We supply machine builders, who fit welding arms into their own cells and sell them on.
We need a six-axis robot arm for MIG welding that arrives complete with torch, wire feeder and spool holder.

1. Volume: 400 arms a year.
2. Payload: 6 kg at the tool flange, torch included, with its centre of mass 100 mm ahead of the flange and 80 mm off the flange's axis.
3. Reach: 1,490 mm from the first axis to the wrist centre.
4. Motion: the first axis turns at least 150° each way. The three main axes reach at least 150°/s and the three wrist axes 300°/s.
5. Repeatability: 0.1 mm at the flange.
6. Mass: no more than 230 kg with feeder, spool and torch.
7. Floor: four M16 anchors on a 300 mm square. With its plugs pulled, the base stays within 400 mm wide and 520 mm long.
8. Tool face: our torch mounts need a 55 mm register and six M4 threads on a 45 mm circle.
9. Welding gear: a 350 A torch, a feeder whose carrier bears 150 N, and a holder for 100 mm wide ISO 544 spools that bears 200 N. If the torch hits something, the arm must stop.
10. No welding current may find its way through the arm's bearings or earth.
11. Control: our cabinet gives motor phases from a 310 V link, 24 V for brakes and 5 V for encoders. Its two cables unplug at the base and can't be swapped. The arm holds its position when power fails, and remembers its axis positions with the cabinet unplugged.
12. Overrun: if one of the three main axes runs past its range at full speed, the main structure survives. Small parts may be renewed.
13. Surroundings: indoors, with weld spatter and grinding dust.

## Design

**What the load asks of each axis**

1. I start with the arm stretched out level. Estimated link masses are 19 kg for the lower arm, 30 for the elbow with the feeder, 13 for the forearm and 3 for the wrist, plus the 6 kg payload. About J2 that is 19 × 0.29 + 30 × 0.60 + 13 × 1.05 + 3 × 1.30 + 6 × 1.50 = 50 kg m, or 490 N m. About J3 it is near 150 N m. With the elbow tipped forward, the height of feeder and forearm above J3 adds up to 30 N m on both axes: about 520 and 180 N m. The payload's centre lies 221 mm from J5 (206 ahead, 80 aside), so J4 and J5 each see 13 N m. J6 sees 6 × 9.81 × 0.08 = 4.7 N m.

2. Links of 570 mm and 725 mm, with a shoulder 185 mm ahead of J1 and an elbow rise of 150 mm, reach 185 + 570 + √(150² + 725²) = 1,495 mm.

**Where the motors stand**

3. The J1 motor stands on its axis and turns with the turntable. A motor inside the base would also fit a 400 mm foot, but would take the room that the cables need to roll round the first axis.

4. The lower arm is a single hollow beam on one side. A second beam would have to pass outside the J2 motor, which ends 210 mm from the middle plane.

5. The J4 motor sits in the elbow, J5's in the wrist fork and J6's in the wrist. Driving all three from the elbow needs nested shafts, which take the bore that the cables want, and bevel gears with play. The J5 motor out in the fork costs J3 only 1.25 × 9.81 × 0.575 = 7 N m.

**Gears with little play, and what each axis has in hand**

6. One arcminute at J1 moves the stretched flange by 0.47 mm. Planetary gears with several arcminutes of play are out. J1 to J3 get cycloidal reducers, which also carry their links on angular-contact bearings. J4 to J6 get strain-wave gears.

7. Need against rating:
- J1: about 70 kg m² stretched out. The 1,020 N m peak gives 14.6 rad/s², so 150°/s takes 0.18 s.
- J2: 520 N m against 600 rated. The 1.5 kW motor turns at up to 3,600 rpm; through 121:1 that is 178°/s.
- J3: 180 N m against 205.
- J4: 13 N m against 29.
- J5: 13 N m against 21.
- J6: 4.7 N m against 7.

8. Every motor has a spring-applied brake. J2's holds 12 × 121 = 1,450 N m and J3's 3.2 × 108 = 346 N m.

9. J4's gear must be hollow for cables and has no output bearing. One preloaded crossed roller bearing, 110 × 135 × 12, carries the forearm: 1,470 N m static, against about 400 at J3's peak torque. Toothed belts drive J4 and J5 from motors beside or behind their axes.

**Structure**

10. Base and turntable are ductile iron, which is stiff and takes the threads and stop blows. Lower arm, elbow, forearm tube and wrist fork are aluminium A356. At the lower arm's waist, a 136 mm wide box with 13 mm side walls, J2's full 1,500 N m gives less than 20 MPa. The forearm tube, 102 mm outside and 86 inside, sees 400,000 / 51,500 = 8 MPa at J3's peak.

11. The arm is bolted to the J2 carrier by nine M10 on hardened washers. Friction holds 9 × 38,000 × 0.15 × 0.054 = 2,770 N m against J2's peak of 1,500, so no screw works in shear.

**Running past the end**

12. J1 at 220°/s carries ½ × 70 × 3.84² = 516 J. The turntable's lug drives a sliding block into an aluminium sleeve that folds at about 20 kN, so it needs 26 mm of the sleeve's 50, or some 35 mm if the drive keeps pushing. A folding tube is nearly solid by then, so sleeve and yoke may have to grow longer. Rubber rings take slow touches.

13. On J2 and J3, cast dogs meet soft steel pins with urethane sleeves, 1 to 2° beyond the range. The pins are meant to bend, and be replaced, before the castings' threads give.

**Twelve cables through five joints**

14. In the base, the cables lie in two 25 mm conduits that roll round the pedestal. A single 40 mm conduit would need a much larger bend. The least radii are estimated at 89 and 95 mm, about 3.6 and 3.8 diameters.

15. Eight cables go on through the lower arm. The conduits swing in its windows, which therefore can't have lids and would leave these cables bare to spatter. A 26 mm sleeve of silicone-coated glass fibre covers them from one conduit's holder to the other's. It fits between the flanges of the two cable grips, so it can't slide away. Four pass J4 in a guard tube with a 22 mm bore. J6's two 4 mm leads are coiled twice round a drum on J5 that keeps the moving coil at 32 mm radius or more.

16. The encoders' battery sits in the arm's connector box, so positions survive when the cabinet is unplugged. Power and signal inlets differ in size.

**Welding gear**

17. The feeder rides on the elbow, close to the torch, on four spacers with insulating bushes. With 150 N at the tip of its 3 mm folded bracket's tail, about 310 mm behind the spacers, the bracket sees 46,500 / 1,160 = 40 MPa. The spool stands on the turntable, which keeps its weight off J2 and J3. Its 6 mm post bears 200 N at 143 mm from the outer screw row: 28,600 / 480 = 60 MPa.

18. A bought spring-seat sensor between flange and torch opens the stop chain in a collision. None of the twelve cables serves it, so its lead still needs a route.

**Making 400 a year**

- Large housings and links: sand cast with cores. Metal moulds for parts this size would not be worked off. All bearing and reducer seats are milled or bored; those on the J4 axis are finished in one set-up.
- Hubs, shafts, rings, flange and wrist body: turned, then drilled and milled. Registers that must agree are cut in one chucking.
- Elbow and wrist covers: sand cast too.
- Service cover, brackets and connector box: laser cut, and folded where they have bends. The feeder hood is punched, because it has louvres.
- J1 stop yoke and block, torch holder and its cap: milled. Crush sleeves: sawn from tube.
- Cable drum: printed in PA12.
- Bought: motors, reducers, bearings, belts, seals, connectors, torch, sensor, wire drive and spool hub.

**Assembly and service**

1. Bolt the J1 reducer to the base's pedestal, lay in the two conduits, lower the turntable on, then add its motor and the stop.
2. Fit the J2 reducer, motor and pins, then the lower arm. Its screws are reached through windows in its outer side.
3. Build the elbow with its J3 and J4 drives on the bench, tension its belt by sliding the motor plate, and bolt it to the arm.
4. Add the forearm tube, then the wrist, whose belt is tensioned in the same way.
5. Thread the cables. Close the sleeve's seam round the lower arm's eight at the shoulder window and slide it up between the grips, then close the covers.
6. Add box, spool holder, feeder and torch. Set each zero with a 6 mm blade in paired slots.

The wrist cables part at two connectors in the elbow; otherwise the closed J4 belt could not come off.

**Verdicts**

- Volume: the processes suit 400.
- Payload: met on all axes by the figures above.
- Reach: met, 1,495 mm.
- Motion: met for J1's range, ±170°, and J2's speed, 178°/s. Slowest main axis 175°/s and slowest wrist axis 330°/s aren't shown until motor speeds and ratios are listed.
- Repeatability: to be tested; J1's gear play is the main risk. 0.1 mm is 0.2 arcminute there, which the gear's maker must confirm.
- Mass: 207 kg against 230, by estimate; the parts must be summed with a full spool.
- Base: met, 360 × 465 mm on the 300 mm anchor square.
- Tool face: met, 55 mm register and six M4 on 45 mm.
- Feeder and spool loads: met, 40 and 60 MPa where even soft sheet steel bears 140. Collision stop: open until the sensor's lead has a route, then to be tested.
- 350 A: rating and duty cycle of torch and current socket are to be checked.
- Welding current: feeder, drive, current socket and torch are insulated; the spool's hub must be too, as its wire is live; resistance to be tested.
- Control and memory: met by unlike inlets and the battery. Holding: met on J2 (1,450 N m against 520) and J3 (346 against 180); the wrist's brakes have to be worked out.
- Overrun: missed on J2 and J3 if the drive keeps pushing; otherwise to be tested.
- Spatter and dust: lip seal at J1, closed covers, and a sleeve round the eight cables behind the lower arm's open windows; sleeve and sealing are to be tested.

Weak spots, all still open:
- J2's peak torque with the arm stretched tilts the J1 bearings with an estimated 1,850 N m, over their 1,660 for steady work though under 3,320 for moments. The buyer's cabinet must therefore be set to limit J2 to 1,300 N m there, 200 below its peak, which leaves at most 1,850 − 200 = 1,650 N m. That is too close for an estimate: the moment must be worked out, then the limit lowered or a larger J1 reducer fitted. The buyer's answer isn't in yet.
- At minimum yield strength, the J2 and J3 pins may bend if full drive torque and the arm's weight press on them together: 1,500 + 520 = 2,020 N m on J2, 610 + 180 = 790 N m on J3. In an overrun under power that leaves nothing to take up the arm's speed, so before release the pins must be made stronger, yet still bend before the castings' threads give. J2's 21 mm neck already nearly fills the core of its M24 stud, so neck, stud and boss have to be worked out together, with enough bend left to stop the arm. The model still has the weaker pins.
- The base conduits bend tightly, and the elbow's 40 mm conduit comes down to 60 mm radius at the end of J3's range. If the makers' least radius for moving conduit is larger, the runs must be changed before release. Their life needs a test.

design.py (build123d, millimetres) builds the pieces and their assembly, and ends with product, the parts list, where each made piece names the folder of its shop programs. Part 1 of 5:

FILE: design.py
"""Six-axis arc-welding robot: 6 kg, 1490 mm reach, with wire feeder, spool holder and torch."""

import math
from bisect import bisect
from collections import namedtuple
from functools import cache
from itertools import accumulate

from build123d import *


# ---------------------------------------------------------------- axes and pose
J2_X, J2_Z = 185, 430  # shoulder axis, ahead of J1 and above the floor
ARM_LENGTH, ELBOW_RISE, FOREARM_LENGTH = 570, 150, 725
ARM_LEAN, WRIST_DROP = 40, 80  # lower arm back from upright, flange down from the forearm's line

# ---------------------------------------------------------------- fits and threads
PILOT_PLAY, HUB_PLAY = 0.04, 0.1  # off the diameter of a spigot, and of the forearm's large one
BEARING_GRIP, SHAFT_GRIP = 0.02, 0.01  # interference of a bearing's outer ring in aluminium (about N7), and of its inner ring (about k5)
PIN_GRIP = 0.02  # of a locating pin's shank (p6)
SHRINK_GRIP = 0.06  # of the J4 shaft, which is warmed and shrunk on its wave generator
ROLLER_PLAY = 0.025  # off the seat of the preloaded crossed roller bearing (about g6), which a tight fit would overload
RING_NIP, NIP_BAND = 0.2, 0.03  # a clamp ring bears on its bearing by so much before it seats; the steps that set this hold that band each way
RUBBER_GRIP = 0.4  # a rubber insert is so much larger than its seat, and its holes smaller than their cables
RUN_GAP = 0.1  # between the parts of a bought unit
LEAD = 0.5  # chamfer on spigots and at the mouths of seats
PITCH = {3: 0.5, 4: 0.7, 5: 0.8, 6: 1, 8: 1.25, 10: 1.5, 12: 1.75, 16: 1.5, 20: 1.5, 24: 1.5, 30: 1.5, 42: 1.5}  # from M16 they are fine threads
CLEARANCE = {3: 3.4, 4: 4.5, 5: 5.5, 6: 6.6, 8: 9, 10: 11, 16: 16.5}
CAP_HEAD = {3: (5.5, 2.5), 4: (7, 3), 5: (8.5, 4), 6: (10, 5), 8: (13, 6), 10: (16, 8), 16: (24, 14)}  # ISO 4762, all of class 12.9: head, key
BUTTON_HEAD = {3: (5.7, 1.65, 2), 4: (7.6, 2.2, 2.5), 5: (9.5, 2.75, 3), 6: (10.5, 3.3, 4)}  # ISO 7380: head, height, key
DRILL_POINT = 140
MARK_WIDE = 6  # zero marks: a pair of slots across each axis, which a 6 mm blade enters only at zero

# ---------------------------------------------------------------- bought drives, to catalogue sizes
Servo = namedtuple("Servo", "square flange body cap cap_width pilot pilot_high shaft shaft_long key end circle screw")
SERVO_130 = Servo(130, 12, 140, 40, 100, 110, 5, 22, 45, 6, 8, 145, 8)
SERVO_80 = Servo(80, 8, 112, 28, 64, 70, 3, 19, 35, 6, 6, 90, 6)
SERVO_60 = Servo(60, 7, 88, 22, 46, 50, 3, 14, 30, 5, 5, 70, 5)
SERVO_40 = Servo(40, 5, 84, 20, 32, 30, 2.5, 8, 25, 3, 3, 46, 4)
SHAFT_SEALS = {SERVO_130: (35, 7), SERVO_80: (32, 7), SERVO_40: (17, 4)}  # outside and width, in the motors that shut a reducer's grease room
Cycloid = namedtuple("Cycloid", "outer flange pilot back reach circle count screw carrier carrier_circle carrier_screw motor motor_gap")
CYCLOID_1 = Cycloid(159, 18, 130, 22, 42, 145, 8, 8, 110, 84, 10, SERVO_130, 40)
CYCLOID_2 = Cycloid(183, 18, 151, 28, 42, 168, 12, 8, 130, 108, 10, SERVO_130, 75)
CYCLOID_3 = Cycloid(133, 16, 112, 20, 42, 123, 12, 5, 94, 76, 8, SERVO_80, 59)
Wave = namedtuple("Wave", "outer flange circle count body body_long pilot pilot_long cup output reach output_circle output_count output_screw")
WAVE_4 = Wave(110, 10, 102, 12, 92, 31, 64, 10, 63, 84, 36, 70, 8, 6)
WAVE_5 = Wave(79, 10, 71, 6, 63, 23, 50, 2, 43, 38, 29, 27, 6, 5)
WAVE_6 = Wave(73, 8, 65, 12, 56, 29, 38, 5, 36, 31, 35, 23, 6, 4)
BEARING_6812, BEARING_6907, BEARING_6805 = (60, 78, 10), (35, 55, 10), (25, 37, 7)
CROSSED_ROLLER = (110, 135, 12)  # carries the forearm alone: 1470 N m static, against 400 at J3's peak torque
CARRIER_WASHERS = ((10.5, 25, 4), (8.4, 18, 4))  # hardened; at 38 and 24 kN a screw they press the lower arm with 100 and 125 MPa
CARRIER_O_RING = (24, 2)  # round each carrier's grease bore, so that its seat stays dry and drives by friction

# ---------------------------------------------------------------- base
FOOT, FOOT_HIGH, FOOT_PAD, FOOT_RELIEF, BASE_PARTING = 360, 24, 108, 4, 20
ANCHOR_PITCH, ANCHOR_HOLE = 300, 18  # M16 anchors
EYEBOLT_AT, FOOT_PIN_AT = (126, 163), (100, 150)  # four M10 eyebolts for lifting; two pins that locate the foot on its bed
DRUM_R, DRUM_HIGH, DRUM_WALL, DRUM_COVE = 178, 240, 12, 8
J1_SEAL_D, J1_SEAL_DEEP, J1_MARK_AT = 340, 5, (175.5, 150)  # lip seal in the drum's rim; radius and angle of the zero marks
PEDESTAL_R, PEDESTAL_TOP, PEDESTAL_WALL, PEDESTAL_PLATE = 64, 207, 16, 29  # carries the J1 reducer
NECK_X, NECK_HALF, NECK_TOP = -188, 110, 209
NECK_WINDOW = (150, 110, 110)  # wide, high, middle
STOP_LONG, STOP_Z, STOP_TOP = 64, 210, 249
STOP_WIDE, STOP_LIP, STOP_TAPER, STOP_BOLT_X = 40, 33, 24, -219  # the block's sides taper to its lip, so that the lug meets them flat
STOP_SINK, STOP_PLAY, STOP_BOSS_TOP = 6, 0.15, 237  # the block's yoke sits in a slot, which takes the blow
YOKE_HALF, YOKE_HIGH, YOKE_THICK, YOKE_EAR, YOKE_SCREW_Y = 90, 28, 20, 18, (28, 56)
CRUSH_D, CRUSH_WALL, CRUSH_LONG, CRUSH_SINK = 25, 2, 50, 3
EARTH_AT, PANEL_EARTH_AT = (60, 186), (62, 60)  # on the neck; on the panel
LOOP_R, BASE_CLIP_ANGLES, TABLE_CLIP_ANGLES = 122, (223, 209), (228, 214)  # at each end of the J1 loop one clip holds the conduits, and one the cables
LOOP_D, LOOP_PITCH, LOOP_RISE = 25, 40, 20  # the loop's two conduits, how far apart they lie, and how high over their clips' seats
BOX_DEEP, BOX_HALF, BOX_LOW, BOX_TOP, BOX_SHEET = 86, 108, 19, 208, 2
BOX_BEND, PANEL_LAP = 4, 2
GASKET_WIDE, GASKET_THICK, GASKET_SQUEEZE = 8, 3, 1
BOX_MIDDLE = (BOX_LOW + BOX_TOP) / 2
BOX_POSTS = [(y, BOX_MIDDLE + z) for y in (-93, 93) for z in (-78, 78)]
Inlet = namedtuple("Inlet", "at window pitch columns rows")  # on the panel; cut-out and screws; contacts
POWER_INLET, SIGNAL_INLET = Inlet((-14, -52), (112, 35), (130, 32), 12, 4), Inlet((-37, 0), (65, 35), (83, 32), 7, 6)  # rectangular connectors, sizes 24B and 10B
NIPPLE_AT, HOSE_HOLE = (30, 0), (24, 160, 113)  # J1's grease inlet on the panel; its hose's way into the pedestal: diameter, angle, height
BOARD_SIZE, BOARD_PITCH, BOARD_AT, BOARD_LIFT = (96, 46), (88, 38), (-20, 55), 8
BATTERY_AT, BATTERY_PITCH = (66, -10), 68

# ---------------------------------------------------------------- turntable
TABLE_LOW, TABLE_DECK, TABLE_WEB, TABLE_RIM = 241, 280, 258, 12
J1_CASE_Z = 246
J1_MOTOR_Z = J1_CASE_Z + CYCLOID_1.motor_gap
J1_BOSS_R, COLLAR_R, COLLAR_WALL, COLLAR_TOP = 86, 106, 11, 335
SHOULDER_R, REDUCER_FACE = 100, -45  # the J2 and J3 cases seat at the same y
J2_MOTOR_Y, J3_MOTOR_Y = REDUCER_FACE + CYCLOID_2.motor_gap, REDUCER_FACE + CYCLOID_3.motor_gap
SHOULDER_ROWS = [(250, 96, 172, -44, 44, 2.6), (266, 94, 200, -60, 56, 2.8), (284, 93, 226, -60, 54, 3), (305, 94, 246, -50, 40, 3.2),
                 (328, 96, 258, -41, 26, 3.6), (372, 112, 252, -38, 24, 4)]  # z, x from and to, y from and to, fullness
J1_LUG_TIP, J1_LUG_HALF = 219, 11
StopPin = namedtuple("StopPin", "stud neck key")
J2_PIN, J3_PIN = StopPin(24, 21, 10), StopPin(20, 16, 8)  # their necks bend to halt the loaded arm from full speed, but can't yet do so while the drive keeps pushing
PIN_SEAT, PIN_HIGH, PIN_STUD, PIN_COLLAR, PIN_RELIEF = -38, 47, 34, 3, (3, 2.2)  # the relief's width, and what it takes off the diameter
BUFFER_D, BUFFER_HIGH, DOG_WIDE, DOG_FACE = 30, 17, 24, -70  # urethane sleeves on the pins' ends, and the cast dogs that meet them
HORN, HORN_FACE = (20, 16), -50  # on each dog; carries the zero mark
J2_STOP_R, J2_STOP_ANGLES, J2_DOG_ANGLES = 112, (-50, 218), (4, 44)
J3_STOP_R, J3_STOP_ANGLES, J3_DOG_ANGLES = 84, (23, 105), (162, 198)
HARNESS_X, HARNESS_HOLE = -142, 40
LIP_PAD, DECK_PLUG_AT = (-136, -100, 263, 283, 148), (-58, -150)  # x and z from and to, and how far it stands from the middle
OUTLET_X, OUTLET_HALF, OUTLET_HIGH, OUTLET_WALL = (-207, -109), 50, 60, 10
CONDUIT_D, CONDUIT_Z, CLIP_AT, CLIP_TURN = 40, 310, (-18, -146), -17
GLAND_FLANGE, GLAND_PITCH, GLAND_BEND, GLAND_R, GLAND_BORE = 58, 50, 45, 60, 34
GRIP_FLANGE, GRIP_LONG, HOLDER_GRIP_LONG, CLIP_LONG = 44, 8, 18, 20  # cable grips at the conduits' ends
SPOOL_D, SPOOL_WIDE, SPOOL_Z, SPOOL_Y = 285, 100, 460, 249
POST_Y, POST_HALF, POST_TOP, POST_SHEET, POST_BOLT_Z, GUIDE_SHEET = 222, 49, 538, 6, 512, 6
POST_SCREWS = [(x, y) for x in (-30, 30) for y in (128, 156)]

# ---------------------------------------------------------------- lower arm: x from J2 to J3
ARM_HUBS, ARM_HALF, ARM_BLENDS = (106, 84), 68, (400, 500)
ARM_SEAT, ARM_INNER, ARM_PARTING, ARM_OUTER, ARM_WALL = -84, -88, -104, -174, 13  # y positions across the arm, and its wall
ARM_FLOOR, ARM_FLOOR_LONG = -108, (98, 72)  # under the screw heads and the conduit holders; from each axis
ARM_DRAIN_AT, ARM_GATE_X = [(104, 0), (ARM_LENGTH - 80, 14)], 1.5 - ARM_HUBS[0]  # drains, and the flat where the gate is dressed
ARM_WINDOWS = ((76, 112, 27), (54, 98, 25))  # radius, length from the axis, half width at the end
ARM_PANEL, ARM_DOTS = (137, 440, 44, 5), ((136, 49), (460, 43))
HOLDER_ALONG, HOLDER_PITCH, HOLDER_LIFT, HOLDER_TILT = (73, 58), 62, 40, 35

# ---------------------------------------------------------------- elbow: from J3, x along the forearm
ELBOW_BOSS_R, ELBOW_BACK, BARREL_R, BARREL_X, ELBOW_FRONT = 80, -79, 78, 116, 153
ELBOW_ROWS = [(-83, -70, 63, -62, 130, (6, 3.5)), (10, -70, 65, -62, 130, (6, 3.5)), (66, -72, 68, -65, 129, (5, 3)),
              (104, -73, 72, -71, 98, (2.7, 2.3)), (134, -73, 73, -73, 74, (2, 2))]  # x, above, below, near, far, fullness
ELBOW_WALL, BULKHEAD, FRONT_WALL, J4_SEAT = 9, (-46, -30), 94, 114
ROLLER_X, ROLLER_SHOULDERS, RING_CIRCLES = 139, (117, 128), (102, 146)  # J4's bearing; inner and outer shoulder, and the screws of their clamp rings
BELT_ROOM = (-50, 118, 50, 22)  # behind the rear cover: y from and to, half height, corner
ELBOW_COVER_HIGH, J3_PAD = 23, 116
SIDE_BOSS_AT, SIDE_BOSS, SIDE_BOSS_Y, SIDE_RECESS, SIDE_FLOOR, SIDE_TURN = (30, 183), 80, -100, 68, -92, 12
SPACER_AT, SPACER_SEAT, BRACKET_Z = [(x, y) for x in (-38, 102) for y in (-20, 40)], 215, 245
GUARD_D, GUARD_WALL, GUARD_TAIL, SHAFT_GUARD_BORE = 26, 2, -77, 51  # the tubes within and round the J4 shaft
SERVICE_AT, SERVICE_Y, SERVICE_WINDOW, SERVICE_COVER, SERVICE_PITCH = (42, ELBOW_RISE), 130, (56, 54), (84, 80), (70, 66)  # over the J4 motor's plugs
ELBOW_RIB = [(66, 149), (126, 165, 3), (124, 175, 3), (66, 162)]

# ---------------------------------------------------------------- belt stages of J4 and J5, HTD 5M
BELT_PITCH, BELT_WIDE, BELT_BACK, PITCH_LINE = 5, 10, 1.6, 0.57
MOTOR_TEETH, DRIVEN_TEETH = 24, 32
GROOVE_DEEP, GROOVE_R, GROOVE_FLANK, GROOVE_TIP = 2.2, 1.65, 8, 0.5  # depth, root radius, flank angle and tip radius of the 5M groove
J4_CENTRES, J5_CENTRES, BELT_FROM_MOTOR = 80, 150, 18
PLATE_SIZE, PLATE_SHEET, PLATE_SLOTS = (64, 87), 5, [(x, y) for x in (-19, 19) for y in (-37.5, 37.5)]

# ---------------------------------------------------------------- forearm, from J3; fork and covers, from J5
BELL_X, BELL_R, BELL_FACE, HUB_FACE, HUB_D, HUB_CIRCLE = 161, 77, 185, 172, 138, 126
TUBE_R, TUBE_WALL, TUBE_END, TUBE_SQUARE = 51, 8, 457, 54
SCOOP_X, SCOOP_SEAT, SCOOP_FLOOR, FORK_SCREW, FORK_PILOT = 402, 445, 31, 38, 76
FORK_BACK = TUBE_END - FOREARM_LENGTH
FORK_R, FORK_ENDS, FORK_HALF, FORK_GAP, FORK_CROTCH = 54, (-183, 4), 68, 41, -104
FORK_POCKET_R, BELT_FLOOR, BEARING_FLOOR = 44.5, -52, 55
J6_LEAD, COIL_R, COIL_TURNS, COIL_Y = 4, 35, 2, (61, 80)  # J6's two leads are coiled side by side round the J5 axis
REEL_R, REEL_TOP, REEL_WALL, REEL_ANCHOR = 30, 84, 3, -80  # their drum on the trunnion, and the angle at which they are tied to it
SADDLE_X, SADDLE_SIDE, SADDLE_SQUEEZE = -82, 11, 0.5
INLINE_D, INLINE_LONG, INLINE_AT, INLINE_Z, INLINE_SCREW_Z = 13, 40, (-147, 68), (10, 25), 39  # their connectors, over the J5 motor
COVER_HIGH, COVER_SLOPE, COVER_SEAT, COVER_SCREW_R = 24, 25, 9, 49.3

# ---------------------------------------------------------------- wrist and tool: from J5, z along J6, y toward the torch
WRIST_R, WRIST_END_R, WRIST_FLAT, WRIST_BORE, WRIST_BACK, WRIST_FRONT, WRIST_CAP = 45, 36.5, 35, 56, -46, 59, 30
J6_SEAT, J6_MOTOR_Z, J6_MARK_R = 62, 50, 24
FLANGE_D, FLANGE_CIRCLE, FLANGE_FACE, FLANGE_THICK = 55, 45, 106, 12
SENSOR_D, SENSOR_Z, SENSOR_END, SENSOR_CIRCLE, STEM_D = 68, 117, 190, 56, 14
STEM_WASHER = (10.5, 25, 4)  # DIN 7349
HOLDER_Z, HOLDER_THICK, HOLDER_WIDE = 205, 29, 42
TORCH_AT, TORCH_ANGLE, TORCH_SEAT_D, CLAMP_HALF, CLAMP_CAP, CLAMP_GAP = (137, 231), 21, 24, 21, 17, 1
NECK_STRAIGHT, NECK_BEND, NECK_R, NOZZLE_LONG = 88, 22, 150, 80

# ---------------------------------------------------------------- wire feeder, in the elbow's frame
BRACKET_X, BRACKET_Y, BRACKET_SHEET, BRACKET_RIM = (-268, 234), (-81, 127), 3, 26
TAIL_LONG, TAIL_DROP, TAIL_LIP = 70, 24, 22
FEEDER_X, FEEDER_TOP, HOOD_SHEET, HOOD_R, CHASSIS_SHEET = (-91, 234), 452, 1.5, 18, 2
HOOD_LOW_SCREWS, HOOD_SCREW_Z, HOOD_SCREW_IN = [(-45, 262), (204, 262)], (288, 409), 16
HOOD_SCREWS = [(x, z) for x in (FEEDER_X[0] + HOOD_SCREW_IN, FEEDER_X[1] - HOOD_SCREW_IN) for z in HOOD_SCREW_Z]
LOUVRE, LOUVRE_COLUMNS, LOUVRE_ROWS = (36, 9, 4.5), (-32, 21), (298, 15.5, 6)  # long, wide, high; x; first z, step, count
HOOD_WINDOW = [(64, 377, 0.8), (118, 369, 250), (175, 371, 0.8), (204, 331, 0.8), (156, 340, 150), (109, 331, 0.8), (90, 356, 100)]
WIRE_Y, WIRE_Z = 15, 322
DRIVE_SCREWS = [(x, y) for x in (135, 205) for y in (0, 60)]
BUSH_D, BUSH_FLANGE, BUSH_HOLE = 22, 3, 12.5  # insulate the feeder from the arm
HINGE_AT, HINGE_RISE, HINGE_SCREWS, LID_OPENING, LID_LAP = (26, 8), 5.5, (20, 20), (176, 108), 6  # lid over the feed rolls


# ================================================================ ways of drawing
def top(z, x=0, y=0):
    return Plane((x, y, z), (1, 0, 0), (0, 0, 1))


def under(z, x=0, y=0):
    return Plane((x, y, z), (1, 0, 0), (0, 0, -1))


def near(y, x=0, z=0):
    return Plane((x, y, z), (1, 0, 0), (0, -1, 0))


def far(y, x=0, z=0):
    return Plane((x, y, z), (1, 0, 0), (0, 1, 0))


def front(x, y=0, z=0):
    return Plane((x, y, z), (0, 1, 0), (1, 0, 0))


def back(x, y=0, z=0):
    return Plane((x, y, z), (0, 1, 0), (-1, 0, 0))


def radial(r, angle, z):
    """A plane that looks outward from the z axis, with its y along that axis."""
    return Plane((*polar(r, angle), z), (*polar(1, angle + 90), 0), (*polar(1, angle), 0))


def polar(r, angle, x=0, y=0):
    return x + r * math.cos(math.radians(angle)), y + r * math.sin(math.radians(angle))


def circle_of(d, count, start=0):
    return [polar(d / 2, start + 360 * k / count) for k in range(count)]


def corners_of(a, b=None):
    return [(i * a, j * (b or a)) for i in (-1, 1) for j in (-1, 1)]


def flipped(points):
    """The same points as seen from the other side."""
    return [(x, -y) for x, y in points]


def outline(points):
    """A face through (x, y) corners; a third number rounds that corner."""
    marks = []
    for before, here, after in zip([points[-1], *points], points, [*points[1:], points[0]]):
        p, r = Vector(*here[:2]), here[2] if len(here) > 2 else 0
        a, b = (Vector(*before[:2]) - p).normalized(), (Vector(*after[:2]) - p).normalized()
        half = math.radians(a.get_angle(b)) / 2
        cut = r / math.tan(half) if r else 0
        marks.append((p + a * cut, p + (a + b).normalized() * (r / math.sin(half) - r) if r else None, p + b * cut))
    edges = []
    for (start, middle, end), following in zip(marks, [*marks[1:], marks[0]]):
        if middle is not None:
            edges.append(Edge.make_three_point_arc(start, middle, end))
        if (following[0] - end).length > 1e-6:
            edges.append(Edge.make_line(end, following[0]))
    face = Face(Wire(edges))
    return face if face.normal_at().Z > 0 else Face(Wire([e.reversed() for e in edges[::-1]]))


def box(x0, x1, y0, y1, r=0):
    return outline([(x0, y0, r), (x1, y0, r), (x1, y1, r), (x0, y1, r)])


def centred(long, wide, r=0, x=0, y=0):
    return box(x - long / 2, x + long / 2, y - wide / 2, y + wide / 2, r)


def disc(d, x=0, y=0):
    return Face(Wire.make_circle(d / 2, top(0, x, y)))


def hexagon(flats):
    return outline(circle_of(flats / math.cos(math.radians(30)), 6))


def pad(face, plane, high, draft=0, mode=Mode.ADD):
    extrude(plane * face, high, dir=plane.z_dir, taper=draft, mode=mode)


def pocket(face, plane, deep):
    extrude(plane * face, deep, dir=-plane.z_dir, mode=Mode.SUBTRACT)


def drafted(face, plane, up, down, draft=1.5, edge=0):
    """A cast form that narrows both ways from its parting plane, with rounded edges at its ends."""
    with BuildPart() as form:
        pad(face, plane, up, draft)
        pad(mirror(face, Plane.XZ, mode=Mode.PRIVATE).face(), Plane(plane.origin, plane.x_dir, -plane.z_dir), down, draft)
        if edge:
            ends = form.faces().filter_by(plane).sort_by(Axis(plane.origin, plane.z_dir))
            fillet(ends[0].edges() + ends[-1].edges(), edge)
    return form.part


def turned(profile, plane=Plane.XY, mode=Mode.ADD):
    """Revolves (radius, height) corners about the plane's normal."""
    revolve(Plane(plane.origin, plane.x_dir, -plane.y_dir) * outline(profile), Axis(plane.origin, plane.z_dir), mode=mode)


def tube(inner, outer, z0, z1, plane=Plane.XY, mode=Mode.ADD):
    turned([(inner / 2, z0), (outer / 2, z0), (outer / 2, z1), (inner / 2, z1)], plane, mode)


def shank(d, z0, z1, lead0=LEAD, lead1=LEAD):
    """Corners of a turned diameter from z0 to z1, with a chamfer at the ends that have one."""
    r, way = d / 2, math.copysign(1, z1 - z0)
    return [*([(r - lead0, z0), (r, z0 + way * abs(lead0))] if lead0 else [(r, z0)]), *([(r, z1 - way * abs(lead1)), (r - lead1, z1)] if lead1 else [(r, z1)])]


def mouth(d, z0, z1, lead0=LEAD, lead1=LEAD):
    """The same for a bore."""
    return shank(d, z0, z1, -lead0, -lead1)


Seat = namedtuple("Seat", "plane d deep lead", defaults=(LEAD,))
Holes = namedtuple("Holes", "plane points d deep size thread recess", defaults=(0, 0, None))
Mark = namedtuple("Mark", "plane long deep wide", defaults=(MARK_WIDE,))  # a slot along the plane's x, which runs out over an edge


def bore(*seats):
    for s in seats:
        r = s.d / 2
        turned([(0, -s.deep), (r, -s.deep), *([(r, -s.lead), (r + s.lead, 0)] if s.lead else [(r, 0)]), (0, 0)], s.plane, Mode.SUBTRACT)


def tapped(plane, points, size, thread, recess=None):
    """Threads from the plane down; the tap drill goes three pitches deeper. recess: (diameter, height) cleared above the plane."""
    return Holes(plane, points, round(size - PITCH[size] + 0.01, 1), thread + 3 * PITCH[size], size, thread, recess)


def passing(plane, points, size, thick, recess=None):
    """Clearance holes for screws whose heads bear on the plane."""
    return Holes(plane, points, CLEARANCE[size], thick + 0.5, size, 0, recess)


def reamed(plane, points, size, deep):
    """H7 holes for dowels, drilled 2 deeper"""
    return Holes(plane, points, round(size - 0.2, 1), deep + 2, size, deep)


def outward(plane, r, angle):
    """The same plane from a point at this radius, with x along the radius."""
    return Plane(plane.location * Rot(0, 0, angle) * Pos(r))


def notch(*marks):
    for m in marks:
        with BuildSketch(mode=Mode.PRIVATE) as slot:
            SlotCenterPoint((m.long / 2, 0), (0, 0), m.wide)
        pocket(slot.face(), m.plane.offset(1), m.deep + 1)


def spots(holes):
    return [holes.plane.location * Pos(x, y) for x, y in holes.points]


def drill(*patterns):
    for h in patterns:
        r, wide = h.d / 2, h.recess[0] / 2 if h.recess else 0
        profile = [(0, -h.deep - r / math.tan(math.radians(DRILL_POINT / 2))), (r, -h.deep)]
        profile += [(r, -h.thread), (h.size / 2, -h.thread), (h.size / 2, 0)] if h.thread else [(r, 0)]
        profile += [(wide, 0), (wide, h.recess[1]), (0, h.recess[1])] if wide else [(0, 0)]
        tool = Solid.revolve(Plane.XZ * outline(profile), 360, Axis.Z)
        add([place * tool for place in spots(h)], mode=Mode.SUBTRACT)


def threads(*patterns):
    return [{"male": False, "d": h.size, "pitch": PITCH[h.size], "from": list(p.position), "to": list((p * Pos(0, 0, -h.thread)).position)}
            for h in patterns if h.thread for p in spots(h)]


def male(d, z0, z1):
    return [{"male": True, "d": d, "pitch": PITCH[d], "from": [0, 0, z0], "to": [0, 0, z1]}]


def section(x, y0, y1, z0, z1, above, below, slope):
    """A full oval across X at x, widest at z = 0, whose halves lean in by the draft. Fullness 2 is an ellipse, 6 nearly square."""
    y, half, edges = (y0 + y1) / 2, (y1 - y0) / 2, []
    for high, power in ((z1, above), (z0, below)):
        lean = slope * abs(high)
        turns = [k * math.pi / 400 for k in range(401)]
        rise = [abs(math.sin(t)) ** (2 / power) if 0 < k < 400 else 0 for k, t in enumerate(turns)]
        fine = [Vector(x, y + (half - lean * r) * math.copysign(abs(math.cos(t)) ** (2 / power), math.cos(t)), high * r) for t, r in zip(turns, rise)]
        run = [0, *accumulate((b - a).length for a, b in zip(fine, fine[1:]))]
        steps = [(bisect(run, s := run[-1] * k / 12) - 1, s) for k in range(1, 12)]
        points = [fine[0], *(fine[i] + (fine[i + 1] - fine[i]) * ((s - run[i]) / (run[i + 1] - run[i])) for i, s in steps), fine[-1]]
        ways = [Vector(0, -lean, way * high).normalized() * (run[-1] / 12) for way in (1, -1)]
        edges.append(Edge.make_spline(points, ways, parameters=list(range(13)), scale=False))
    return Wire(edges)


def even(rows, count=14):
    """Rows at even steps, on curves that pass through the given ones without overshoot."""
    steps = [b[0] - a[0] for a, b in zip(rows, rows[1:])]
    rates = [[(v - u) / h for u, v in zip(a, b)] for a, b, h in zip(rows, rows[1:], steps)]
    slopes = [rates[0], *([2 * p * q / (p + q) if p * q > 0 else 0 for p, q in zip(a, b)] for a, b in zip(rates, rates[1:])), rates[-1]]
    out = []
    for i in range(count):
        s, k = i * sum(steps) / (count - 1), 0
        while k < len(steps) - 1 and s > steps[k]:
            s, k = s - steps[k], k + 1
        t, h = s / steps[k], steps[k]
        out.append([(1 + 2 * t) * (1 - t) ** 2 * a + t * (1 - t) ** 2 * h * p + t * t * (3 - 2 * t) * b + t * t * (t - 1) * h * q
                    for a, b, p, q in zip(rows[k], rows[k + 1], slopes[k], slopes[k + 1])])
    return out


def flowing(rows, at, wall=0, draft=1.5):
    """A smooth cast body along the plane's X through rows (x, y0, y1, z0, z1, fullness), parted on the plane; with wall, the room in it."""
    rows = [(x, y0 + wall, y1 - wall, z0 + wall, z1 - wall, *(n if isinstance(n, tuple) else (n, n))) for x, y0, y1, z0, z1, n in rows]
    return Solid.make_loft([at * section(*row, math.tan(math.radians(draft))) for row in even(rows)])


Panel = namedtuple("Panel", "face cuts folds", defaults=((), ()))
Fold = namedtuple("Fold", "at way wide angle panel")  # middle of the edge, direction in which the flange leaves it, degrees up


def fold_sheet(panel, plane, thick, radius):
    """A sheet-metal panel on the plane, with its bends and the panels beyond them."""
    pad(panel.face.cut(*panel.cuts).face() if panel.cuts else panel.face, plane, thick)
    for f in panel.folds:
        edge = plane.location * Pos(*f.at) * Rot(0, 0, f.way)
        pivot = thick + radius if f.angle > 0 else -radius
        hinge = Axis((edge * Pos(0, 0, pivot)).position, Plane(edge).y_dir * -math.copysign(1, f.angle))
        revolve(edge * (Plane.YZ * box(-f.wide / 2, f.wide / 2, 0, thick)), hinge, abs(f.angle))
        fold_sheet(f.panel, Plane(edge * Pos(0, 0, pivot) * Rot(0, -f.angle, 0) * Pos(0, 0, -pivot)), thick, radius)


def flange(long, wide, r=2):
    return outline([(0, -wide / 2), (long, -wide / 2, r), (long, wide / 2, r), (0, wide / 2)])


# ================================================================ frames of the links, in the pose as drawn
ARM = Pos(J2_X, 0, J2_Z) * Rot(0, -90 - ARM_LEAN, 0)
ELBOW = Pos((ARM * Pos(ARM_LENGTH, 0, 0)).position)
FOREARM = ELBOW * Pos(0, 0, ELBOW_RISE)
FORK = FOREARM * Pos(FOREARM_LENGTH, 0, 0)
WRIST = FORK * Rot(0, WRIST_DROP, 0) * front(0).location
TORCH = WRIST * Plane((0, *TORCH_AT), (0, *polar(1, TORCH_ANGLE)), (0, *polar(1, 90 + TORCH_ANGLE))).location


# ================================================================ standard parts
@cache
def make_cap_screw(d, long):
    """ISO 4762."""
    (head, key), tip = CAP_HEAD[d], min(0.12 * d, 0.6)
    with BuildPart() as screw:
        turned([(0, -long), (d / 2 - tip, -long), (d / 2, tip - long), (d / 2, 0), (head / 2, 0), (head / 2, 0.9 * d), (0.45 * head, d), (0, d)])
        pocket(hexagon(key), top(d), 0.55 * d)
    return screw.part


@cache
def make_button_screw(d, long):
    """ISO 7380."""
    (head, high, key), tip = BUTTON_HEAD[d], min(0.12 * d, 0.6)
    with BuildPart() as screw:
        turned([(0, -long), (d / 2 - tip, -long), (d / 2, tip - long), (d / 2, 0), (head / 2, 0), (head / 2, 0.15 * high), (0.45 * head, 0.4 * high), (0.25 * head, high), (0, high)])
        pocket(hexagon(key), top(high), 0.6 * high)
    return screw.part


@cache
def make_set_screw(d, long):
    """ISO 4026."""
    with BuildPart() as screw:
        turned([(0, -long), (0.38 * d, -long), (d / 2, 0.12 * d - long), (d / 2, 0), (0, 0)])
        pocket(hexagon(d / 2), top(0), 0.45 * d)
    return screw.part


@cache
def make_dowel(d, long):
    """ISO 2338."""
    with BuildPart() as pin:
        turned([(0, 0), *shank(d, 0, long, 0.1 * d, 0.1 * d), (0, long)])
    return pin.part


@cache
def make_diamond_pin(d, long):
    """Its upper half is relieved along x, toward the pilot beside it, so that it only clocks: lands a fifth of d wide let it stand 0.1 off either way."""
    head = outline([(0.38 * d, 0), (0, 0.66 * d), (-0.38 * d, 0), (0, -0.66 * d)]).intersect(disc(d - PILOT_PLAY)).face()
    with BuildPart() as pin:
        add(make_dowel(d + PIN_GRIP, long))
        pocket(disc(2 * d).cut(head).face(), top(long), long / 2)
    return pin.part


@cache
def make_nut(d, flats, high):
    with BuildPart() as nut:
        pad(hexagon(flats), top(0), high)
        turned([(d / 2, 0), (flats / 2, 0), (0.6 * flats, 0.15 * high), (0.6 * flats, 0.85 * high), (flats / 2, high), (d / 2, high)], mode=Mode.INTERSECT)
    return nut.part


@cache
def make_ring(inner, outer, thick):
    with BuildPart() as ring:
        tube(inner, outer, 0, thick)
    return ring.part


@cache
def make_o_ring(d, cord):
    with BuildPart() as ring:
        Torus((d + cord) / 2, cord / 2)
    return ring.part


CLINCH = {4: (5.4, 7.9), 5: (6.4, 8.7)}  # hole and body of self-clinching nuts


@cache
def make_clinch_nut(d):
    shank, body = CLINCH[d]
    with BuildPart() as nut:
        turned([(d / 2, -0.9), (shank / 2, -0.9), (shank / 2, 0), (body / 2, 0), (body / 2, 2), (d / 2, 2)])
    return nut.part


@cache
def make_bearing_ring(size, outer):
    """One ring of a sealed bearing; its balls or rollers are drawn as a rib on the inner ring."""
    d, big, wide = size
    split, ball, gap = (d + big) / 4 - 1, (big - d) / 10, 0.05 * outer
    race = [(split + gap, wide), (split + gap, wide / 2 + ball + gap), (split + ball + 2 * gap, wide / 2), (split + gap, wide / 2 - ball - gap), (split + gap, 0)]
    rim = big / 2 if outer else d / 2
    with BuildPart() as ring:
        turned([(rim, 0, 0.3), (rim, wide, 0.3), *race])
    return ring.part


@cache
def make_plug(d, head, long):
    """Screw plug with a hexagon socket and a moulded seal."""
    with BuildPart() as plug:
        turned([(0, -long), (d / 2 - 0.8, -long), (d / 2, 0.8 - long), (d / 2, 0), (head / 2, 0), (head / 2, 3, 1), (0, 3)])
        pocket(hexagon(min(d / 2, 8)), top(3), 4)
    return plug.part


@cache
def make_gland():
    """Cable gland M16."""
    with BuildPart() as gland:
        turned([(5, -8), (8, -8), (8, 6), (9.5, 6), (9.5, 20, 4), (5, 20)])
        pad(hexagon(19).cut(disc(10)).face(), top(0), 4)
    return gland.part


# ================================================================ servo motors: z along the shaft, from the flange's face
def keyed(shaft, key, play=0):
    """A shaft's section with its DIN 6885 key."""
    return disc(shaft + play).fuse(box(0, shaft / 2 + 0.4 * key + play, -(key + play) / 2, (key + play) / 2)).clean().face()


def servo_inside(m):
    """Stator outside and bore, where the stack begins and ends, and the wall before the brake."""
    outer = round(min(m.square, m.circle - CAP_HEAD[m.screw][0] - 2) * 0.9)
    return outer, round(0.56 * outer), -m.flange - 6, -round(0.62 * m.body), -round(0.68 * m.body)


def servo_screws(m):
    return circle_of(m.circle, 4, 45)


@cache
def make_servo_frame(m):
    stator, _, _, _, wall = servo_inside(m)
    flat = m.circle - CAP_HEAD[m.screw][0] - 2
    with BuildPart() as frame:
        pad(centred(m.square, m.square, 0.06 * m.square), under(0), m.flange)
        pad(centred(m.square, m.square).intersect(Rot(0, 0, 45) * centred(flat, flat)).face(), under(-m.flange), m.body - m.flange)
        fillet(frame.faces().sort_by(Axis.Z)[0].edges(), 0.02 * m.square)
        turned([(0, 0), (m.pilot / 2 - PILOT_PLAY / 2, 0), (m.pilot / 2 - PILOT_PLAY / 2, m.pilot_high - LEAD), (m.pilot / 2 - LEAD, m.pilot_high), (0, m.pilot_high)])
        tube(0, m.shaft + 3 + RUN_GAP, -m.body, m.pilot_high, mode=Mode.SUBTRACT)
        tube(0, stator, wall, -m.flange, mode=Mode.SUBTRACT)
        tube(0, round(0.8 * stator), -m.body, wall - 5, mode=Mode.SUBTRACT)
        drill(passing(under(-m.flange), servo_screws(m), m.screw, m.flange))
        if m in SHAFT_SEALS:
            bore(Seat(top(m.pilot_high), *SHAFT_SEALS[m]))
        if m.square > 60:
            pad(centred(0.2 * m.square, 0.2 * m.square, 3, 0, 0.85 * m.body), Plane((-m.square / 2, 0, 0), (0, 1, 0), (-1, 0, 0)), 0.17 * m.square)  # power plug
    return frame.part


@cache
def make_servo_seal(m):
    """Radial shaft seal in the motor's pilot, with its lip toward the grease."""
    outer, wide = SHAFT_SEALS[m]
    journal, rim, wall = (m.shaft + 3) / 2, outer / 2, wide / 5
    with BuildPart() as seal:
        turned([(journal + wall / 2, -wide), (rim, -wide), (rim, 0), (rim - wall, 0), (rim - wall, wall - wide), (journal + 1.5 * wall, wall - wide),
                (journal + wall, -wall), (journal, -wall), (journal, -2 * wall)], top(m.pilot_high))
    return seal.part


@cache
def make_servo_stator(m):
    outer, inner, start, end, _ = servo_inside(m)
    with BuildPart() as stator:
        turned([(inner / 2, start), (inner / 2 + 2, start), (inner / 2 + 2, start + 4, 1.5), (outer / 2 - 2, start + 4, 1.5), (outer / 2 - 2, start), (outer / 2, start),
                (outer / 2, end), (outer / 2 - 2, end), (outer / 2 - 2, end - 4, 1.5), (inner / 2 + 2, end - 4, 1.5), (inner / 2 + 2, end), (inner / 2, end)])
    return stator.part


@cache
def make_servo_rotor(m):
    _, inner, start, end, wall = servo_inside(m)
    journal, shaft = (m.shaft + 3) / 2, (m.shaft - PILOT_PLAY / 2) / 2
    with BuildPart() as rotor:
        turned([(0, -m.body - 4), (journal, -m.body - 4), (journal, wall + RUN_GAP), (journal + 2, wall + RUN_GAP), (journal + 2, end), (inner / 2 - 0.5, end), (inner / 2 - 0.5, start),
                (journal + 2, start), (journal + 2, -m.flange - RUN_GAP), (journal, -m.flange - RUN_GAP), (journal, 7), (shaft, 7), (shaft, m.shaft_long - LEAD), (shaft - LEAD, m.shaft_long), (0, m.shaft_long)])
        pad(keyed(2 * shaft, m.key), top(9), m.shaft_long - 11)
        drill(shaft_end(m))
    return rotor.part


def shaft_end(m):
    return tapped(top(m.shaft_long), [(0, 0)], m.end, 2 * m.end + 1)


@cache
def make_servo_brake(m):
    stator, _, _, _, wall = servo_inside(m)
    with BuildPart() as brake:
        tube(m.shaft + 4, round(0.8 * stator), -m.body + 2, wall - 5)
    return brake.part


@cache
def make_servo_encoder(m):
    w = m.cap_width
    with BuildPart() as encoder:
        pad(centred(w, w, 0.25 * w), under(-m.body), m.cap)
        fillet(encoder.faces().sort_by(Axis.Z)[0].edges(), 0.05 * w)
        tube(0, 0.8 * w, -m.body - m.cap + 3, -m.body, mode=Mode.SUBTRACT)
        tube(0, 0.8 * w, -m.body - 8, -m.body - 5)  # read-head board
        if m.square > 60:
            pad(disc(0.22 * w, 0, m.body + m.cap / 2), Plane((-w / 2, 0, 0), (0, 1, 0), (-1, 0, 0)), 0.22 * w)  # encoder plug
        else:
            for k, place in enumerate(servo_sockets(m)):
                pad(socket_outline(k), Plane(place), 4)
    return encoder.part


def servo_sockets(m):
    """Power and encoder socket of a wrist motor; the leads leave along x."""
    if m is SERVO_40:
        return [under(-m.body - m.cap, -2, way * 7).location for way in (1, -1)]
    return [Plane((m.cap_width / 2, way * 7, -m.body - m.cap / 2), (0, 0, 1), (1, 0, 0)).location for way in (1, -1)]


def socket_outline(k):
    """Keyed by a cut corner; the encoder's is shorter."""
    half = 6 - 2 * k
    return outline([(-half, -4), (half, -4), (half, 2), (half - 2, 4), (-half, 4)])


@cache
def make_motor_plug(k):
    """Angled, with a latch."""
    with BuildPart() as plug:
        pad(centred(17 - 2 * k, 12, 2), top(0), 15)
        pad(socket_outline(k), top(0), 4, mode=Mode.SUBTRACT)
    return plug.part


# ================================================================ cycloidal reducers: z toward the output, from the case's seat
def cycloid_case_holes(c):
    points = circle_of(c.circle, c.count, 180 / c.count)
    return tapped(top(0).rotated((180, 0, 0)), points, c.screw, c.flange) if c is CYCLOID_1 else passing(top(c.flange), points, c.screw, c.flange)


def cycloid_carrier_points(c):
    return [polar(c.carrier_circle / 2, group + step) for group in (60, 180, 300) for step in (-28, 0, 28)]


def cycloid_carrier_holes(c):
    if c is CYCLOID_1:
        return passing(under(-3), cycloid_carrier_points(c), c.carrier_screw, c.reach + 3, (17, c.back))
    return tapped(top(c.reach), cycloid_carrier_points(c), c.carrier_screw, 2 * c.carrier_screw + 2)


def carrier_pin(c, plane, deep=0):
    """The dowel's hole, between two groups of screws."""
    return reamed(plane, [(c.carrier_circle / 2, 0)], c.carrier_screw, deep or c.carrier_screw + 1)


def o_ring_seat(seat):
    """In the floor of a carrier's seat; it squeezes the ring by a quarter."""
    d, cord = CARRIER_O_RING
    return Seat(seat.plane.offset(-seat.deep), d + 2 * cord, 0.75 * cord, 0)


def input_screw(c):
    """Draws the input gear against the shoulder of the motor's shaft."""
    return passing(top(c.motor.shaft_long + 10 - c.motor_gap), [(0, 0)], c.motor.end, 9, (CAP_HEAD[c.motor.end][0] + 1, c.motor_gap))


def cycloid_races(c):
    return 4 - c.back, c.reach - 25


@cache
def make_cycloid_case(c):
    r, pilot, nose = c.carrier / 2 + RUN_GAP, (c.pilot - PILOT_PLAY) / 2, c.reach - 6
    with BuildPart() as case:
        turned([(r, -c.back), (pilot - 1, -c.back), (pilot, 1 - c.back), (pilot, 0), (c.outer / 2, 0, 0.5), (c.outer / 2, c.flange, 0.5), (pilot, c.flange), (pilot, nose, 1),
                (r + 5, nose), (r + 5, nose - 7), (r, nose - 7)])
        for z in cycloid_races(c):
            tube(0, c.carrier + 10, z, z + 10, mode=Mode.SUBTRACT)
        tube(c.pilot - 3.2, c.pilot, -8.4, -5.6, mode=Mode.SUBTRACT)  # O-ring groove
        drill(cycloid_case_holes(c))
    return case.part


@cache
def make_cycloid_bearings(c):
    with BuildPart() as bearing:
        turned([(c.carrier / 2 - 3, 0, 1), (c.carrier / 2 + 5, 0), (c.carrier / 2 + 5, 10), (c.carrier / 2 - 3, 10, 1)])
    return bearing.part


@cache
def make_cycloid_carrier(c):
    """Grease passes round the input gear and through the bore."""
    r, hole = (c.carrier - PILOT_PLAY) / 2, (c.motor.shaft + 14) / 2
    with BuildPart() as carrier:
        turned([(hole, 1 - c.back), (r, 1 - c.back), (r, c.reach - LEAD), (r - LEAD, c.reach), (10, c.reach), (10, 22), (hole, 22)])
        for z in cycloid_races(c):
            tube(c.carrier - 6 - RUN_GAP, c.carrier, z - RUN_GAP / 2, z + 10 + RUN_GAP / 2, mode=Mode.SUBTRACT)
        drill(cycloid_carrier_holes(c), carrier_pin(c, top(c.reach)))
    return carrier.part


@cache
def make_cycloid_input(c):
    m, start = c.motor, 7 - c.motor_gap
    r = (m.shaft + 12) / 2
    with BuildPart() as gear:
        turned([(0, start), *shank(2 * r, start, 20, LEAD, 1), (0, 20)])
        pocket(keyed(m.shaft, m.key, 0.02), under(start), m.shaft_long - 6)
        drill(input_screw(c))
    return gear.part


@cache
def make_cycloid_seal(c):
    r = c.carrier / 2
    with BuildPart() as seal:
        turned([(r, 0), (r + 1, 0), (r + 1.5, 5), (r + 3.5, 5), (r + 3.5, 0), (r + 5 + RUN_GAP, 0), (r + 5 + RUN_GAP, 7), (r + 0.5, 7)], top(c.reach - 13))
    return seal.part


@cache
def make_cycloid_o_ring(c):
    with BuildPart() as ring:
        with Locations((0, 0, -7)):
            Torus(c.pilot / 2 - 0.6, 1)
    return ring.part


# ================================================================ strain-wave reducers: z toward the output
def wave_case_holes(w):
    points = circle_of(w.circle, w.count, 180 / w.count)
    return passing(under(0), points, 4, w.flange) if w is WAVE_5 else passing(top(w.flange), points, 4, w.flange)


def wave_output_points(w):
    return circle_of(w.output_circle, w.output_count, 180 / w.output_count)


def wave_output_holes(w):
    return tapped(top(w.reach), wave_output_points(w), w.output_screw, 1.5 * w.output_screw + 2)


def output_pin(w, plane, deep=0):
    """The dowel's hole, between two screws."""
    size, seat = {WAVE_4: (6, 6), WAVE_5: (4, 5), WAVE_6: (3, 4)}[w]
    return reamed(plane, [(w.output_circle / 2, 0)], size, deep or seat)


WAVE_HUB = {WAVE_4: (29, 38, -26), WAVE_5: (0, 14, -5), WAVE_6: (0, 16, -5)}  # bore, diameter and start of each input


def wave_race(w, gap):
    """The crossed roller bearing's groove, then the flexspline's cup. J4's gear has no bearing of its own."""
    r, z, step = w.output / 2 + gap, w.body_long - 7, w.reach - 16 + math.copysign(gap, w.cup - w.output)
    groove = [] if w is WAVE_4 else [(r, z + 1.5 + gap), (r + 1.5 + gap, z), (r, z - 1.5 - gap)]
    return [*groove, (r, step), (w.cup / 2 + gap, step), (w.cup / 2 + gap, 1 - gap)]


def j6_case_pin(z, deep):
    """The dowel that clocks J6's case, and with it the zero mark, to the wrist."""
    return reamed(outward(top(z), 0, 90), [(WAVE_6.circle / 2, 0)], 3, deep)

WAVE_6_MARK = Mark(outward(near(-WAVE_6.body / 2), WAVE_6.body_long - 6, 90), 9, WAVE_6.body / 2 - J6_MARK_R)


@cache
def make_wave_case(w):
    body, pilot, hub, r = (w.body - PILOT_PLAY) / 2, (w.pilot - PILOT_PLAY) / 2, (w.cup - 1 if w is WAVE_6 else WAVE_HUB[w][1] + RUN_GAP) / 2, w.output / 2
    with BuildPart() as case:
        turned([(hub, -w.pilot_long), (pilot - LEAD, -w.pilot_long), (pilot, LEAD - w.pilot_long), (pilot, 0), (w.outer / 2, 0, 0.4), (w.outer / 2, w.flange, 0.4), (body, w.flange), (body, w.body_long, 0.8),
                (r + 2.5, w.body_long), (r + 2.5, w.body_long - 4), (r + RUN_GAP / 2, w.body_long - 4), *wave_race(w, RUN_GAP / 2), (hub, 1 - RUN_GAP / 2)])
        drill(wave_case_holes(w))
        if w is WAVE_6:
            drill(j6_case_pin(w.flange, w.flange))
            notch(WAVE_6_MARK)
    return case.part


@cache
def make_wave_output(w):
    r, hole = (w.output - PILOT_PLAY) / 2, (WAVE_HUB[w][1] + RUN_GAP) / 2 if w is WAVE_4 else 0
    with BuildPart() as output:
        turned([(hole, w.reach), (r - LEAD, w.reach), (r, w.reach - LEAD), *wave_race(w, 0), (w.cup / 2 - 1, 1), (w.cup / 2 - 1, w.reach - 17), (hole, w.reach - 17)])
        drill(wave_output_holes(w), output_pin(w, top(w.reach)))
        if w is WAVE_6:
            pocket(disc(8), under(w.reach - 17), 2)  # for the head of the wave generator's screw
    return output.part


@cache
def make_wave_generator(w):
    """J4's hollow shaft runs on through the output, and stands on that end while the drive shaft is pushed home."""
    hole, hub, start = WAVE_HUB[w]
    cam, end = w.cup / 2 - 1 - RUN_GAP, {WAVE_4: w.reach - 2, WAVE_5: w.reach - 17 - RUN_GAP, WAVE_6: WAVE_6_END.plane.origin.Z}[w]
    with BuildPart() as generator:
        turned([(hole / 2, start), (hub / 2, start), (hub / 2, 1), (cam, 1), (cam, 8), (hub / 2, 8), (hub / 2, end), (hole / 2, end)])
        if w is WAVE_4:
            for way in (0, -90):
                pocket(Rot(0, 0, way) * box(hub / 2 - 1, hub, -10, 10), under(start), 13)  # flats for the set screws
        elif w is WAVE_5:
            tube(0, 10 - PILOT_PLAY / 2, -20, start)
            pad(keyed(10 - PILOT_PLAY / 2, 3), top(-19), 13)
            drill(WAVE_5_END)
        else:
            pocket(keyed(SERVO_40.shaft, SERVO_40.key, 0.02), under(start), 19)
            drill(WAVE_6_END)
    return generator.part


WAVE_5_END = tapped(under(-20), [(0, 0)], 5, 11)
WAVE_6_END = passing(top(16), [(0, 0)], SERVO_40.end, 2)


@cache
def make_wave_seal(w):
    with BuildPart() as seal:
        tube(w.output, w.output + 5, w.body_long - 4, w.body_long)
    return seal.part


# ================================================================ base
BASE_ANCHORS = Holes(top(FOOT_HIGH - 2), corners_of(ANCHOR_PITCH / 2), ANCHOR_HOLE, FOOT_HIGH, recess=(34, 3))
BASE_DRAINS = Holes(under(FOOT_RELIEF), circle_of(240, 4), 7, BASE_PARTING - FOOT_RELIEF)
BASE_SEAT = Seat(top(PEDESTAL_TOP), CYCLOID_1.carrier, 3)
BASE_CARRIER = tapped(top(PEDESTAL_TOP - 3), cycloid_carrier_points(CYCLOID_1), 10, 16.5)
BASE_PIN = carrier_pin(CYCLOID_1, BASE_CARRIER.plane, 10)
BASE_GREASE = tapped(BASE_CARRIER.plane, [(0, 0)], 10, PEDESTAL_PLATE - 3)
BASE_EYEBOLTS = tapped(BASE_ANCHORS.plane, corners_of(*EYEBOLT_AT), 10, FOOT_HIGH - 2, (26, 3))
FOOT_PINS = reamed(under(0), [(way * FOOT_PIN_AT[0], way * FOOT_PIN_AT[1]) for way in (-1, 1)], 10, 12)
BASE_MARK = Mark(outward(top(DRUM_HIGH), *J1_MARK_AT), 32, 10)
J1_SEAL_SEAT = Seat(top(DRUM_HIGH), J1_SEAL_D, J1_SEAL_DEEP)
BASE_BOX = tapped(back(NECK_X), flipped([*BOX_POSTS, EARTH_AT]), 5, 10)
BASE_CLIP = tapped(under(0), [polar(LOOP_R, -a) for a in BASE_CLIP_ANGLES], 6, BASE_PARTING - 1)
BASE_CLIPS = [Pos(*polar(LOOP_R, a), BASE_PARTING - 1) * Rot(0, 0, a + 90) for a in BASE_CLIP_ANGLES]
STOP_SEAT, STOP_BOLT_Z, YOKE_TOP = NECK_X + STOP_SINK, STOP_Z + YOKE_HIGH / 2, STOP_Z + YOKE_HIGH
STOP_SLOT = box(-YOKE_HALF - STOP_PLAY / 2, YOKE_HALF + STOP_PLAY / 2, -DRUM_HIGH - 10, 7 - STOP_Z, 6.5)
BASE_STOP = tapped(back(STOP_SEAT), flipped([(way * y, STOP_BOLT_Z) for y in YOKE_SCREW_Y for way in (-1, 1)]), 10, 30)
FOOT_PLATE = centred(FOOT - 4, FOOT - 4, 24)
NECK_OUTLINE = box(NECK_X - 5, -100, -NECK_HALF - 3, NECK_HALF + 3)
STOP_BOSS = box(NECK_X - 5, -132, -YOKE_HALF - 14, YOKE_HALF + 14)


@cache
def base_skin():
    """The casting's outside, with stock on the neck's face."""
    with BuildPart() as skin:
        add(drafted(FOOT_PLATE, top(BASE_PARTING), FOOT_HIGH - BASE_PARTING - 1, BASE_PARTING - FOOT_RELIEF, 2))
        for x, y in corners_of((FOOT - FOOT_PAD) / 2):
            add(drafted(centred(FOOT_PAD, FOOT_PAD, 14, x, y), top(BASE_PARTING), FOOT_HIGH - BASE_PARTING, BASE_PARTING, 2))
        pad(disc(2 * DRUM_R - 1), top(BASE_PARTING), DRUM_HIGH - BASE_PARTING, 1)
        add(base_cove())
        add(base_neck())
        pad(STOP_BOSS, top(BASE_PARTING), STOP_BOSS_TOP - BASE_PARTING, 1)
    return skin.part


def base_cove():
    """Blends the drum into the foot, and runs out at the foot's edges."""
    r, z, reach = DRUM_R - 1, FOOT_HIGH - 1.2, DRUM_COVE + 1
    with BuildPart() as cove:
        turned([(0, BASE_PARTING), (r + reach, BASE_PARTING), (r + reach, z), (r, z, DRUM_COVE), (r, z + reach), (0, z + reach)], outward(top(0), 0, 180))
        pad(FOOT_PLATE, top(BASE_PARTING), 2 * reach, 2, Mode.INTERSECT)
    return cove.part


def base_neck():
    with BuildPart() as neck:
        pad(NECK_OUTLINE, top(BASE_PARTING), NECK_TOP - BASE_PARTING, 1)
        fillet(neck.faces().sort_by(Axis.Z)[-1].edges().filter_by(Axis.X), 6)
    return neck.part


@cache
def base_rooms(stock=0):
    """The ring in which the harness loop lies, with the neck's window."""
    inner, deck, (wide, high, middle) = DRUM_R - DRUM_WALL - 0.5, PEDESTAL_TOP + stock, NECK_WINDOW
    with BuildPart() as ring:
        turned([(0, deck), (PEDESTAL_R, deck), (PEDESTAL_R + 10, BASE_PARTING - 1, 8), (inner, BASE_PARTING - 1, 8), (inner - 3.8, DRUM_HIGH + 6), (0, DRUM_HIGH + 6)])
        pad(centred(wide, high, 20, 0, -middle), back(-120), -NECK_X - 120 + 8)
        pad(disc(HOSE_HOLE[0]), radial(PEDESTAL_R - PEDESTAL_WALL, *HOSE_HOLE[1:]), 2 * PEDESTAL_WALL)
    with BuildPart() as hollow:
        turned([(0, -4), (PEDESTAL_R + 10 - PEDESTAL_WALL, -4), (PEDESTAL_R - PEDESTAL_WALL, PEDESTAL_TOP - PEDESTAL_PLATE, 4), (0, PEDESTAL_TOP - PEDESTAL_PLATE)])
    return ring.part, hollow.part


def make_base():
    with BuildPart() as base:
        add(base_skin())
        add(base_rooms(), mode=Mode.SUBTRACT)
        pad(centred(FOOT, 2 * DRUM_HIGH + 20), back(NECK_X), 10, mode=Mode.SUBTRACT)
        pocket(STOP_SLOT, back(NECK_X), STOP_SINK)
        bore(BASE_SEAT, o_ring_seat(BASE_SEAT), J1_SEAL_SEAT)
        drill(BASE_DRAINS, BASE_ANCHORS, BASE_EYEBOLTS, FOOT_PINS, BASE_CARRIER, BASE_PIN, BASE_GREASE, BASE_BOX, BASE_STOP, BASE_CLIP)
        notch(BASE_MARK)
    return base.part


def make_j1_seal():
    """From the floor of its seat; its lip leans outward and presses on the turntable's rim."""
    r, lip = J1_SEAL_D / 2, TABLE_LOW - DRUM_HIGH + J1_SEAL_DEEP + 0.7
    with BuildPart() as seal:
        turned([(r - 6, 0), (r + RUBBER_GRIP / 2, 0), (r + RUBBER_GRIP / 2, 3), (r - 4, 3), (r - 0.6, lip - 0.6), (r - 1.3, lip), (r - 6, 3)])
    return seal.part


YOKE_BACK, YOKE_END, YOKE_GAP = STOP_SEAT - YOKE_THICK, STOP_BOLT_X - YOKE_HIGH / 2, YOKE_HALF - YOKE_EAR
YOKE_OUTLINE = outline([(YOKE_END, -YOKE_HALF, 3), (STOP_SEAT, -YOKE_HALF, 0.5), (STOP_SEAT, YOKE_HALF, 0.5), (YOKE_END, YOKE_HALF, 3)])
YOKE_SCREWS = passing(BASE_STOP.plane.offset(YOKE_THICK - 10.5), BASE_STOP.points, 10, YOKE_THICK - 10.5, (17, 10.5))
YOKE_BOLT, YOKE_THREAD = passing(far(YOKE_HALF, STOP_BOLT_X, STOP_BOLT_Z), [(0, 0)], 16, YOKE_EAR), tapped(near(-YOKE_HALF, STOP_BOLT_X, STOP_BOLT_Z), [(0, 0)], 16, YOKE_EAR)
STOP_SIDE = [(NECK_X - STOP_LONG, STOP_WIDE / 2, 2), (STOP_SEAT - 2 - STOP_TAPER, STOP_WIDE / 2, 40), (STOP_SEAT - 2, STOP_LIP / 2, 2)]
STOP_OUTLINE = outline([*((x, -y, r) for x, y, r in STOP_SIDE), *STOP_SIDE[::-1]])
STOP_STEP = box(YOKE_BACK - 0.3, STOP_SEAT + 12, -STOP_WIDE, STOP_WIDE)
STOP_BORES = [passing(side(way * (STOP_WIDE / 2 - CRUSH_SINK), STOP_BOLT_X, STOP_BOLT_Z), [(0, 0)], 16, STOP_WIDE - CRUSH_SINK, (CRUSH_D + 0.5, CRUSH_SINK)) for side, way in ((near, -1), (far, 1))]
BUMPER_HIGH = YOKE_GAP - STOP_WIDE / 2 + CRUSH_SINK - CRUSH_LONG


def yoke_opening(corner=4.5):
    return box(YOKE_END - 14, YOKE_BACK, -YOKE_GAP, YOKE_GAP, corner)


def make_stop_yoke():
    with BuildPart() as yoke:
        pad(YOKE_OUTLINE, top(STOP_Z), YOKE_HIGH)
        pocket(yoke_opening(), top(YOKE_TOP), YOKE_HIGH)
        drill(YOKE_SCREWS, YOKE_BOLT, YOKE_THREAD)
    return yoke.part


def make_stop_block():
    """Rides on the yoke's bolt, with its lip on the yoke. The rubber rings take a run-on at teaching speed; at full speed (510 J)
    the turntable's lug drives it 26 mm into a sleeve, which folds at about 20 kN and is then renewed."""
    with BuildPart() as block:
        pad(STOP_OUTLINE, top(STOP_Z), STOP_TOP - STOP_Z)
        pocket(STOP_STEP, under(STOP_Z), YOKE_HIGH)
        drill(*STOP_BORES)
    return block.part


@cache
def make_crush_sleeve():
    with BuildPart() as sleeve:
        tube(CRUSH_D - 2 * CRUSH_WALL, CRUSH_D, 0, CRUSH_LONG)
    return sleeve.part


@cache
def make_bumper():
    """From the sleeve's end, which its collar centres on the bolt."""
    hole, collar, high = CLEARANCE[16] / 2, CRUSH_D / 2 - CRUSH_WALL, BUMPER_HIGH + 0.5
    with BuildPart() as bumper:
        turned([(hole, -4), (collar, -4, 0.8), (collar, 0), (CRUSH_D / 2 + 1, 0), (CRUSH_D / 2 + 1, high, 1), (hole, high)])
    return bumper.part


def make_hose_fitting():
    """Push-in fitting with a taper thread, for the 8 mm grease hose."""
    with BuildPart() as fitting:
        turned([(2.5, -8), (4.2, -8), (5, -7.2), (5, 0), (6.5, 0), (6.5, 17, 1), (4, 17), (4, 4), (2.5, 4)])
        pad(hexagon(14).cut(disc(8)).face(), top(0), 7)
    return fitting.part


# ================================================================ stop pins of J2 and J3: z from their seats
def pin_taps(p, x, z, r, angles):
    return tapped(near(PIN_SEAT, x, z), [polar(r, a) for a in angles], p.stud, PIN_STUD + 2, (p.stud + 2 * PIN_COLLAR + 3, 12))


def pin_profile(p):
    collar = p.stud / 2 + PIN_COLLAR
    return [(0, -PIN_STUD), *shank(p.stud, -PIN_STUD, 0, 1, 0), *shank(2 * collar, 0, PIN_COLLAR), (p.neck / 2, PIN_COLLAR, 3), (p.neck / 2, PIN_HIGH - 1), (p.neck / 2 - 1, PIN_HIGH), (0, PIN_HIGH)]
